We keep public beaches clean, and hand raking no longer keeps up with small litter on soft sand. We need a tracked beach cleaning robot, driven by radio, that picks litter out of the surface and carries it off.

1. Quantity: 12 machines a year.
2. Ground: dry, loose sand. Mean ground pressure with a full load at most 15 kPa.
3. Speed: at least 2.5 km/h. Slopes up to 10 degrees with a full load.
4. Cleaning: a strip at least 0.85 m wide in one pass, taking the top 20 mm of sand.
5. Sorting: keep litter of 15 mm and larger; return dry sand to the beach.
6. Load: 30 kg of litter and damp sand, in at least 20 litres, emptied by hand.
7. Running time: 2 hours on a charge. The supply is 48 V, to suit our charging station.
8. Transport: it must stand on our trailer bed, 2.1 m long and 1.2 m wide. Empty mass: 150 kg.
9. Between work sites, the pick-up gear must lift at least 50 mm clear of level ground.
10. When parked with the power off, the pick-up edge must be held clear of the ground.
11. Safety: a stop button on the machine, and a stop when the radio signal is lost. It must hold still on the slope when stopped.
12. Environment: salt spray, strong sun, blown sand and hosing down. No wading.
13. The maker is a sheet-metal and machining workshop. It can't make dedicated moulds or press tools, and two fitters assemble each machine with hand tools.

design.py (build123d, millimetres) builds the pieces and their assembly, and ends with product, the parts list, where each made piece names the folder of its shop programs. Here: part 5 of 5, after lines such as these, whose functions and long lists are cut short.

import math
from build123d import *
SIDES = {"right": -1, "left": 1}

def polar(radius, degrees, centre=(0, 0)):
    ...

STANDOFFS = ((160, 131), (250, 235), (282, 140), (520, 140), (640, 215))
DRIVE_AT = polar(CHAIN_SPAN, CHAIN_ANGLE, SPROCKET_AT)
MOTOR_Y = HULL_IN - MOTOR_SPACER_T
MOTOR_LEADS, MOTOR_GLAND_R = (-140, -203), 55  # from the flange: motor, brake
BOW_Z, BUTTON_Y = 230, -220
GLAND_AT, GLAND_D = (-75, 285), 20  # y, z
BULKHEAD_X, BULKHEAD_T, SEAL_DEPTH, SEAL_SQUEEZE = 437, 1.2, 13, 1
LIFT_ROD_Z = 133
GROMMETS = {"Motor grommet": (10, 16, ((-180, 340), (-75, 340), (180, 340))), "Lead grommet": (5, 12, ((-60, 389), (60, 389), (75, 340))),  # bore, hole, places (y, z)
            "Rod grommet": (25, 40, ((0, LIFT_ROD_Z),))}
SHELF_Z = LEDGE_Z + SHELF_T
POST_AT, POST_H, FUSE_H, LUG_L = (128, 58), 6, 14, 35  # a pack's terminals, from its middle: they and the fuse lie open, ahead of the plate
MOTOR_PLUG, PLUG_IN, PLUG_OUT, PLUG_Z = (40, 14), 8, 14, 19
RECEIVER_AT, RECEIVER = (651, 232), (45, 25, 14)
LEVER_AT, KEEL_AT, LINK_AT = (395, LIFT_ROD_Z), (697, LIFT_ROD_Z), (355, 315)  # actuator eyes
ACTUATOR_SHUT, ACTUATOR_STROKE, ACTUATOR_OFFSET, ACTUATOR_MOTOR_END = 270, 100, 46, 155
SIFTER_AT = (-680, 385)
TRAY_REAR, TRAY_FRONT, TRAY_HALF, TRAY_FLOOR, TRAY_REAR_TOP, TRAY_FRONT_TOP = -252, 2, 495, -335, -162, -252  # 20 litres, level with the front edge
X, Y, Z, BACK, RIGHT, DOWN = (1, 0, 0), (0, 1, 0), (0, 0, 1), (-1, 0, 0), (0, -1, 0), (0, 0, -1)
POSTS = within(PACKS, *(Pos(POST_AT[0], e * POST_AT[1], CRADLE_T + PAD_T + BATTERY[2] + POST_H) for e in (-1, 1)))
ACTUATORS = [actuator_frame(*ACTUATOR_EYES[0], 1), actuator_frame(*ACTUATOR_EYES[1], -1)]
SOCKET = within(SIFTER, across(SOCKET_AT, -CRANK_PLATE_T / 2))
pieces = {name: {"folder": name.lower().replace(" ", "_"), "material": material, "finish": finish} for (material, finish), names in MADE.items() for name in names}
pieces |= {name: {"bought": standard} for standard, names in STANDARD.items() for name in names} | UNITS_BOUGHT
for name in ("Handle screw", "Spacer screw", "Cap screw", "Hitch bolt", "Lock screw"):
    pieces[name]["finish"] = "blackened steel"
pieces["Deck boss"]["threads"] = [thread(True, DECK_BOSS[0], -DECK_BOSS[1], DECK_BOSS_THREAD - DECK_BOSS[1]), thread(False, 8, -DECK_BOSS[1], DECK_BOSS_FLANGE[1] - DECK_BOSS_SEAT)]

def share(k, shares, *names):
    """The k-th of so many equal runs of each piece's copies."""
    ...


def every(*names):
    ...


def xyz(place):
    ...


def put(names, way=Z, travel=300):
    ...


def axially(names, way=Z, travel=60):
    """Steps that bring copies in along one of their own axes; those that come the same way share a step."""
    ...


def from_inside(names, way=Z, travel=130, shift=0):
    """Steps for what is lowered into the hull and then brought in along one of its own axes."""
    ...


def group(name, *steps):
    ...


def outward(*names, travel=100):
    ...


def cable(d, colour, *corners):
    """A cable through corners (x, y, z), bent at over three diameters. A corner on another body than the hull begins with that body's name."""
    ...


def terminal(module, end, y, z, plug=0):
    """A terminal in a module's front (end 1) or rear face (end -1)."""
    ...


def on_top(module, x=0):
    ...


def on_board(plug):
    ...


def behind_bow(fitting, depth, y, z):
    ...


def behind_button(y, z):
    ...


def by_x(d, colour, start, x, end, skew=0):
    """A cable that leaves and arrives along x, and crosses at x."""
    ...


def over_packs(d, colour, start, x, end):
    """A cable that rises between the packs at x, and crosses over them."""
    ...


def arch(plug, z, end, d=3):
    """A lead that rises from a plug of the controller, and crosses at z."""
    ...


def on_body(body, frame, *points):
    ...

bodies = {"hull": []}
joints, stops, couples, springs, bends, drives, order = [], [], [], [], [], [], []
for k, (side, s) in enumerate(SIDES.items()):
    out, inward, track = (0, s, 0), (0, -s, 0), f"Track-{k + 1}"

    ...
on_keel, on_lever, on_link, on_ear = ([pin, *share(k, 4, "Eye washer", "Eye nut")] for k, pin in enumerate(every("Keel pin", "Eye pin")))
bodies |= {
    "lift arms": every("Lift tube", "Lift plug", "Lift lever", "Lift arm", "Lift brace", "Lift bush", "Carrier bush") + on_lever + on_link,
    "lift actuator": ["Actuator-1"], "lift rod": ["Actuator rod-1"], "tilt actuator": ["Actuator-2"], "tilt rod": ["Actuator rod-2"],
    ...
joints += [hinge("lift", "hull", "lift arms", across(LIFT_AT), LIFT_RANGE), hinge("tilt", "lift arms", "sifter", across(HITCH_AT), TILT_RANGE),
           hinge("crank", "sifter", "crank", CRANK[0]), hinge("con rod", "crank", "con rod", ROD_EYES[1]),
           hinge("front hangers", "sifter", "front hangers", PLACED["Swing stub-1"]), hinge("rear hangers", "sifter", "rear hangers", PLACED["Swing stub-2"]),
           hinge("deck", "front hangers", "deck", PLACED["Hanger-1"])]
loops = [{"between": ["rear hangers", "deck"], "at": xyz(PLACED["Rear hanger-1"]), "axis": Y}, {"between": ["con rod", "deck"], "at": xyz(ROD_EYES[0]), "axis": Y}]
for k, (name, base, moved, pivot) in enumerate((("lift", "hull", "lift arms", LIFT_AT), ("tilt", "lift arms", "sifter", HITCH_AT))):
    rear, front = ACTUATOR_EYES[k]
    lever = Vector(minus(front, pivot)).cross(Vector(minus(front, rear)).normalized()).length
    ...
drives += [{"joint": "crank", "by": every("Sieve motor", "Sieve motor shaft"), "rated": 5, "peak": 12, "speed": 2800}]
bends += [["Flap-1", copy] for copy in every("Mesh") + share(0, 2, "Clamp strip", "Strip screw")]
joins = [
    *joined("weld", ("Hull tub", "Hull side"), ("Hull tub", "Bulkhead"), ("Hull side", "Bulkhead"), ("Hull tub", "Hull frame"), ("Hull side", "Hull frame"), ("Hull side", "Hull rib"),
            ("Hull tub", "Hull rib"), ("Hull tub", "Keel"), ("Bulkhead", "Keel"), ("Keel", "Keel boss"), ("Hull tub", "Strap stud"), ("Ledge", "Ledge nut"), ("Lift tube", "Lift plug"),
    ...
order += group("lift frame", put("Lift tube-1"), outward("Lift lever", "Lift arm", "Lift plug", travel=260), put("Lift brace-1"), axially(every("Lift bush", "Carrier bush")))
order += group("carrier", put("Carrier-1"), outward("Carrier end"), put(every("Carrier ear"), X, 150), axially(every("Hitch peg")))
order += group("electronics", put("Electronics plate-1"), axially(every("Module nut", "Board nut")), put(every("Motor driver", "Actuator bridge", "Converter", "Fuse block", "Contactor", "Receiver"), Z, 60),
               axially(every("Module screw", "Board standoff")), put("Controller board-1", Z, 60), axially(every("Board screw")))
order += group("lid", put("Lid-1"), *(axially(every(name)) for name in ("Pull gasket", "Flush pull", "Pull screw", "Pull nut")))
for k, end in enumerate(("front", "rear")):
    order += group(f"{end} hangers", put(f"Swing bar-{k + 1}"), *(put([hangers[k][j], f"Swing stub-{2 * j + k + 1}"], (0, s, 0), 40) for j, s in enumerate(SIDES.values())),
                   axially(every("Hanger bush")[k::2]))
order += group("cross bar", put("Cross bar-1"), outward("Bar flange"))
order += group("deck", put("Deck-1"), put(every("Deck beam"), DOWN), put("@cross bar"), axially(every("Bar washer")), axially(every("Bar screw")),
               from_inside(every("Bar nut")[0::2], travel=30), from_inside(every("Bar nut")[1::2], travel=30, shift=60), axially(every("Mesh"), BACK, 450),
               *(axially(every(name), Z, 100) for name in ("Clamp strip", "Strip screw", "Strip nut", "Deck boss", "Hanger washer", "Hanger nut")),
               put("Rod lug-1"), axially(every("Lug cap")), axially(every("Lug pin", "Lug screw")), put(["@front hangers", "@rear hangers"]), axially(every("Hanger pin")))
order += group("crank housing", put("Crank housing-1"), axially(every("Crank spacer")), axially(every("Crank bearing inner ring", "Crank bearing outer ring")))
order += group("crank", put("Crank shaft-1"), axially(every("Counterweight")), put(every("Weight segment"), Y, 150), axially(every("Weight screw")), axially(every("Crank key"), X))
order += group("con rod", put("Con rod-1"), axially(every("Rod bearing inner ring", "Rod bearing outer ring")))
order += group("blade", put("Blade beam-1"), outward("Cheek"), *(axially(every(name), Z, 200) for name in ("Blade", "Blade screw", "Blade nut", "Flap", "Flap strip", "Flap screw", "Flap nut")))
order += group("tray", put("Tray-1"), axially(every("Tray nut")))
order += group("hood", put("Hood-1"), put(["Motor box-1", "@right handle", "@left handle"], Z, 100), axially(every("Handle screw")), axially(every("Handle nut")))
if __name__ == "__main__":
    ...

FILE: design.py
    order += group("sifter", put("Front tube-1"), outward("Leg sleeve"), put("Hitch tube-1", DOWN), put(every("Hitch plate"), X), outward("Top rail", "Side rail", "Rear post"),
                   put("Crank plate-1", Y), put(every("Crank tube", "Cross tube", "Diagonal")), put(every("Front brace", "Rear brace", "Tray rail"), DOWN), put(every("Tray post")),
                   put(every("Tray runner"), DOWN), put(every("Post cap")),
                   axially(every("Leg nut", "Hood nut", "Swing bush")), put("@crank housing", RIGHT, 100), axially(every("Crank housing screw")), put(["Sieve socket-1"], RIGHT, 60), axially(["Panel nut-3"]),
                   put("Crank collar-1", Y, 30), [{"put": every("Sieve motor", "Sieve motor shaft"), "from": Y, "travel": 100}], axially(every("Sieve motor screw")), put("@crank", RIGHT, 160),
                   axially(every("Crank washer")), axially(every("Crank screw")), [{"put": ["@deck"], "path": [(0, 0, -50), (55, 0, 0), (0, 0, -400)]}],
                   axially(every("Swing pin")), axially(every("Rod shim")), put("@con rod", RIGHT, 60),
                   axially(every("Rod pin")), put("@blade", X), axially(every("Cheek bolt")), axially(every("Cheek nut")), put(["@right leg", "@left leg"], DOWN, 500),
                   axially(every("Leg pin", "Leg screw")), put("@tray", RIGHT, 1050), axially(every("Tray screw")))
    order += [
        *put("Hull tub-1"), *outward("Hull side", "Pivot boss", "Lid post"), *axially(every("Strap stud"), Z, 300), *put(every("Bumper", "Button well"), X),
        *put(every("Bulkhead", "Hull frame", "Hull rib") + ["@right keel", "@left keel", "@right ledge", "@left ledge"] + every("Knob bracket", "Knob boss")),
        *put(every(*GROMMETS), BACK, 10), *axially(every("Drain plug")),
        *({"put": [f"@{side} motor"], "path": [(0, -10 * s, 0), (0, 0, 300)]} for side, s in SIDES.items()), *axially(every("Track motor screw")),
        *outward("Motor hub", "Coupling spider", "Coupling guard"),
        *axially(["Switch gasket-1", "Socket gasket-1", "Aerial gasket-1"]), *from_inside(["Switch gasket-2"]),
        *axially(every("Stop button", "Charging socket", "Aerial", "Gland")), *from_inside(["Isolator-1"], DOWN), *axially(["Switch nut-2"]),
        *from_inside(["Switch nut-1"], Z, 60), *from_inside(["Aerial nut-1", "Panel nut-1", "Panel nut-2"]),
        *put("@lift frame"), *axially(every("Lift pin")), *axially(every("Lift pin screw")), *put("@right track unit", RIGHT), *put("@left track unit", Y),
        *(step for k, copy in enumerate(every("Screw seal", "Hull screw")) for step in from_inside([copy], Z, 60, 0 if k % len(STANDOFFS) else 70)),
        *put("@carrier"), *axially(every("Carrier pin"), Z, 30), *axially(every("Carrier nut")),
        {"put": share(0, 2, "Actuator", "Actuator rod"), "turn": {"at": [BULKHEAD_X, 0, KEEL_AT[1]], "axis": Y, "angle": -10}, "path": [(polar(65, 10)[0], 0, polar(65, 10)[1]), (0, 0, 300)]},
        {"put": share(1, 2, "Actuator", "Actuator rod"), "from": Z, "travel": 300},
        *from_inside(on_keel, Z, 95), *from_inside(on_lever, Z, 70, -60), *from_inside(on_link + on_ear, Z, 70),
        *({"put": [f"@{side} pack"], "path": [(0, 0, 20), (-50, 0, 0), (0, 0, 350)]} for side in SIDES), *axially(every("Strap nut"), Z, 300),
        *axially(every("Main fuse", "Cable lug"), Z, 150), *axially(every("Fuse bolt", "Lug bolt")), *axially(every("Terminal cap")), *put("@electronics"), *axially(every("Plate screw")),
        *from_inside(every("Motor plug", "Actuator plug"), BACK, 12),
        *put(["Rim seal-1", "Bulkhead seal-1", "@lid"]), *axially(every("Knob washer")), *axially(every("Lid knob", "Lid screw")),
        *put("@sifter", BACK), *put(every("Hitch shim"), Z, 150),
        *axially(every("Hitch bolt")), *axially(every("Hitch nut")), *axially(every("Sieve plug")), {"put": ["@hood"], "path": [(0, 0, 130), (-60, 0, 0), (0, 0, 300)]},
        *axially(every("Hood screw")),
    ]

    # 48 V rail: two 25.6 V 50 Ah packs in series, 60 A fuse, isolator, contactor, fuse block; 10 mm2. The charging socket lies on the packs' side of the isolator.
    #   Right and left track motor, 13 A and 25 A peak: their drivers, fused 30 A, by a cable of 3 x 2.5 mm2 with five cores for the Hall sensors.
    #   Sieve motor, 8 A and 15 A peak: the third driver, fused 15 A, by a cable of 3 x 1.5 mm2 with the Hall cores, through the gland and the sealed plug.
    #   In work the tracks take half their rating: 22 A in all, or 2 hours on nine tenths of the charge.
    # 24 V rail: the converter, 15 A, fed from between isolator and contactor.
    #   Lift and tilt actuator, 4 A each, with their own end switches: the bridge, which is fed through the stop button's second contact.
    #   Their cables of 5 x 0.34 mm2 bring back position signals, which the bridge passes on; the controller keeps the crank off while the blade is up.
    #   Contactor coil, 0.3 A, and both brakes, 0.5 A each: three outputs of the controller, fed through the stop button's first contact.
    # 5 V rail: the controller's regulator, 0.2 A: processor and receiver. One lead each goes to the drivers and the bridge; one measures the 48 V rail.
    lugs = [xyz(post * Pos(LUG_L, 0, 4.5)) for post in POSTS]
    motor_leads = {side: [(DRIVE_AT[0], s * (MOTOR_Y + z), DRIVE_AT[1] + MOTOR_GLAND_R) for z in MOTOR_LEADS] for side, s in SIDES.items()}
    gland_y, gland_z = GLAND_AT
    cables = [
        cable(7, "red", lugs[0], (856, *lugs[0][1:]), (856, lugs[0][1], 272), (856, -12, 272), (790, -12, 272), (790, -12, BOW_Z - 6), behind_bow("Isolator", 45, -12, -6)),
        over_packs(7, "red", behind_bow("Isolator", 45, 12, 6), 800, terminal("contactor", 1, 0, 29)),
        by_x(7, "red", terminal("contactor", -1, 10, 24), 680, terminal("fuse block", -1, -30, 22)),
        by_x(7, "black", lugs[1], 856, lugs[2]),
        by_x(7, "black", lugs[3], 868, terminal("fuse block", 1, 20, 16)),
        by_x(4, "red", behind_bow("Charging socket", 28, -4, -2), 824, behind_bow("Isolator", 45, 8, -12)),
        by_x(4, "black", behind_bow("Charging socket", 28, 4, 2), 842, terminal("fuse block", 1, -25, 20)),
        by_x(8, "black", terminal("fuse block", -1, -13, 9), 660, terminal("right driver", 1, 15, 9)),
        by_x(8, "black", terminal("fuse block", -1, 23, 9), 660, terminal("left driver", 1, -15, 9)),
        cable(8, "black", terminal("fuse block", -1, 5, 9), terminal("sieve driver", 1, 15, 9)),
        by_x(4, "red", terminal("contactor", 1, -15, 39), 787, terminal("converter", 1, -25, 24)),
        by_x(4, "black", terminal("fuse block", 1, 33, 7), 787, terminal("converter", 1, -12, 7)),
        cable(4, "red", terminal("converter", 1, 15, 24), (786, 55, SHELF_Z + 24), (786, 55, 372), (786, BUTTON_Y + 5, 372), (786, BUTTON_Y + 5, BOW_Z + 4), behind_button(5, 4)),
        cable(4, "red", behind_button(0, -5), (793, BUTTON_Y, BOW_Z - 5), (793, BUTTON_Y, 355), (690, BUTTON_Y, 355), (690, 90, 355), (645, 90, SHELF_Z + 19), terminal("bridge", 1, 15, 19)),
        cable(3, "grey", on_board("stop"), (*on_board("stop")[:2], 380), (770, BUTTON_Y - 5, 380), (801, BUTTON_Y - 5, 380), (801, BUTTON_Y - 5, BOW_Z + 4), behind_button(-5, 4)),
        by_x(3, "black", terminal("converter", -1, 0, 20), 645, terminal("bridge", 1, -15, 20)),
        arch("24 V", 372, on_top("converter", -20), 4), arch("coil", 384, on_top("contactor")), arch("pack", 372, on_top("fuse block", 15)),
        arch("right driver", 376, on_top("right driver", 50)), arch("left driver", 380, on_top("left driver", 50)), arch("sieve driver", 384, on_top("sieve driver", 50)),
        arch("bridge", 372, on_top("bridge", 35)), arch("receiver", 366, (*RECEIVER_AT, SHELF_Z + RECEIVER[2]), 4.5),
        cable(3, "black", behind_bow("Aerial", 12, 0, 0), behind_bow("Aerial", 40, 0, 0), (835, RECEIVER_AT[1], SHELF_Z + 7), (RECEIVER_AT[0] + RECEIVER[0] / 2, RECEIVER_AT[1], SHELF_Z + 7)),
        *(cable(5, "grey", on_board(f"{side} brake"), (*on_board(f"{side} brake")[:2], z + 1 + 3 * SIDES[side]), (BULKHEAD_X + 40, y, z), (BULKHEAD_X - 40, y, z), (220, y, z), (220, y, 268), (*brake[:2], 268), brake)
          for (side, (_, brake)), (y, z) in zip(motor_leads.items(), GROMMETS["Lead grommet"][2])),
        *(cable(10, "black", start, (BULKHEAD_X - 40, *start[1:]), (*motor[:2], start[2]), motor) for side, (motor, _) in motor_leads.items() for start in [terminal(f"{side} driver", -1, 0, PLUG_Z, PLUG_OUT)]),
        cable(10, "black", terminal("sieve driver", -1, 0, PLUG_Z, PLUG_OUT), (260, gland_y, SHELF_Z + PLUG_Z), (190, gland_y, gland_z), (48, gland_y, gland_z), (48, gland_y - 15, 150),
              *on_body("sifter", SOCKET[0], (83, -107, 107), (83, 0, 107), (0, 0, 107), (0, 0, 58))),
        cable(8, "black", *on_body("sifter", SOCKET[0], (0, 0, -28), (0, 0, -88), (-30, 126, -88))),
        cable(5, "black", terminal("bridge", -1, -14, PLUG_Z, PLUG_OUT), (BULKHEAD_X + 7, 61, SHELF_Z + PLUG_Z), (BULKHEAD_X + 7, 38, LIFT_ROD_Z + ACTUATOR_OFFSET), *on_body("lift actuator", ACTUATORS[0], *((-ACTUATOR_OFFSET, 0, ACTUATOR_MOTOR_END + z) for z in (35, 0)))),
        cable(5, "black", terminal("bridge", -1, 0, PLUG_Z, PLUG_OUT), (BULKHEAD_X - 40, 75, SHELF_Z + PLUG_Z), (300, 75, SHELF_Z + 30), *on_body("tilt actuator", ACTUATORS[1], *((-ACTUATOR_OFFSET, y, ACTUATOR_MOTOR_END + z) for y, z in ((42, -15), (42, 22), (0, 22), (0, 0))))),
    ]

    product = {
        "name": "Tracked beach cleaning robot",
        "yearly": 12,
        "pieces": pieces, "bodies": bodies, "joins": joins, "joints": joints, "stops": stops, "loops": loops, "couples": couples, "springs": springs, "bends": bends,
        "rolls": {"along": X, "wheels": []},
        "drives": drives,
        "tools": [{"on": "Tray-1", "at": [SIFTER_AT[0] + (TRAY_REAR + TRAY_FRONT) / 2, 0, SIFTER_AT[1] + TRAY_FLOOR], "payload_kg": 30}],
        "digs": every("Deck", "Deck beam", "Blade", "Blade beam", "Cheek"),
        "cables": cables, "order": order,
        "show": [{"move": {"lift": 6, "tilt": 3}, "seconds": 1}, {"move": {"lift": -2.5, "tilt": 5.5}, "seconds": 1},
                 {"move": {"lift": -2.5, "tilt": 5.5, "right drive": 540, "left drive": 540, "crank": 1440, "roll": 650}, "seconds": 3, "steady": True}, {"move": {"lift": 6, "tilt": -4}, "seconds": 1}],
        "spec": {"grams": 150000, "volts": 48, "run_hours": 2},
    }
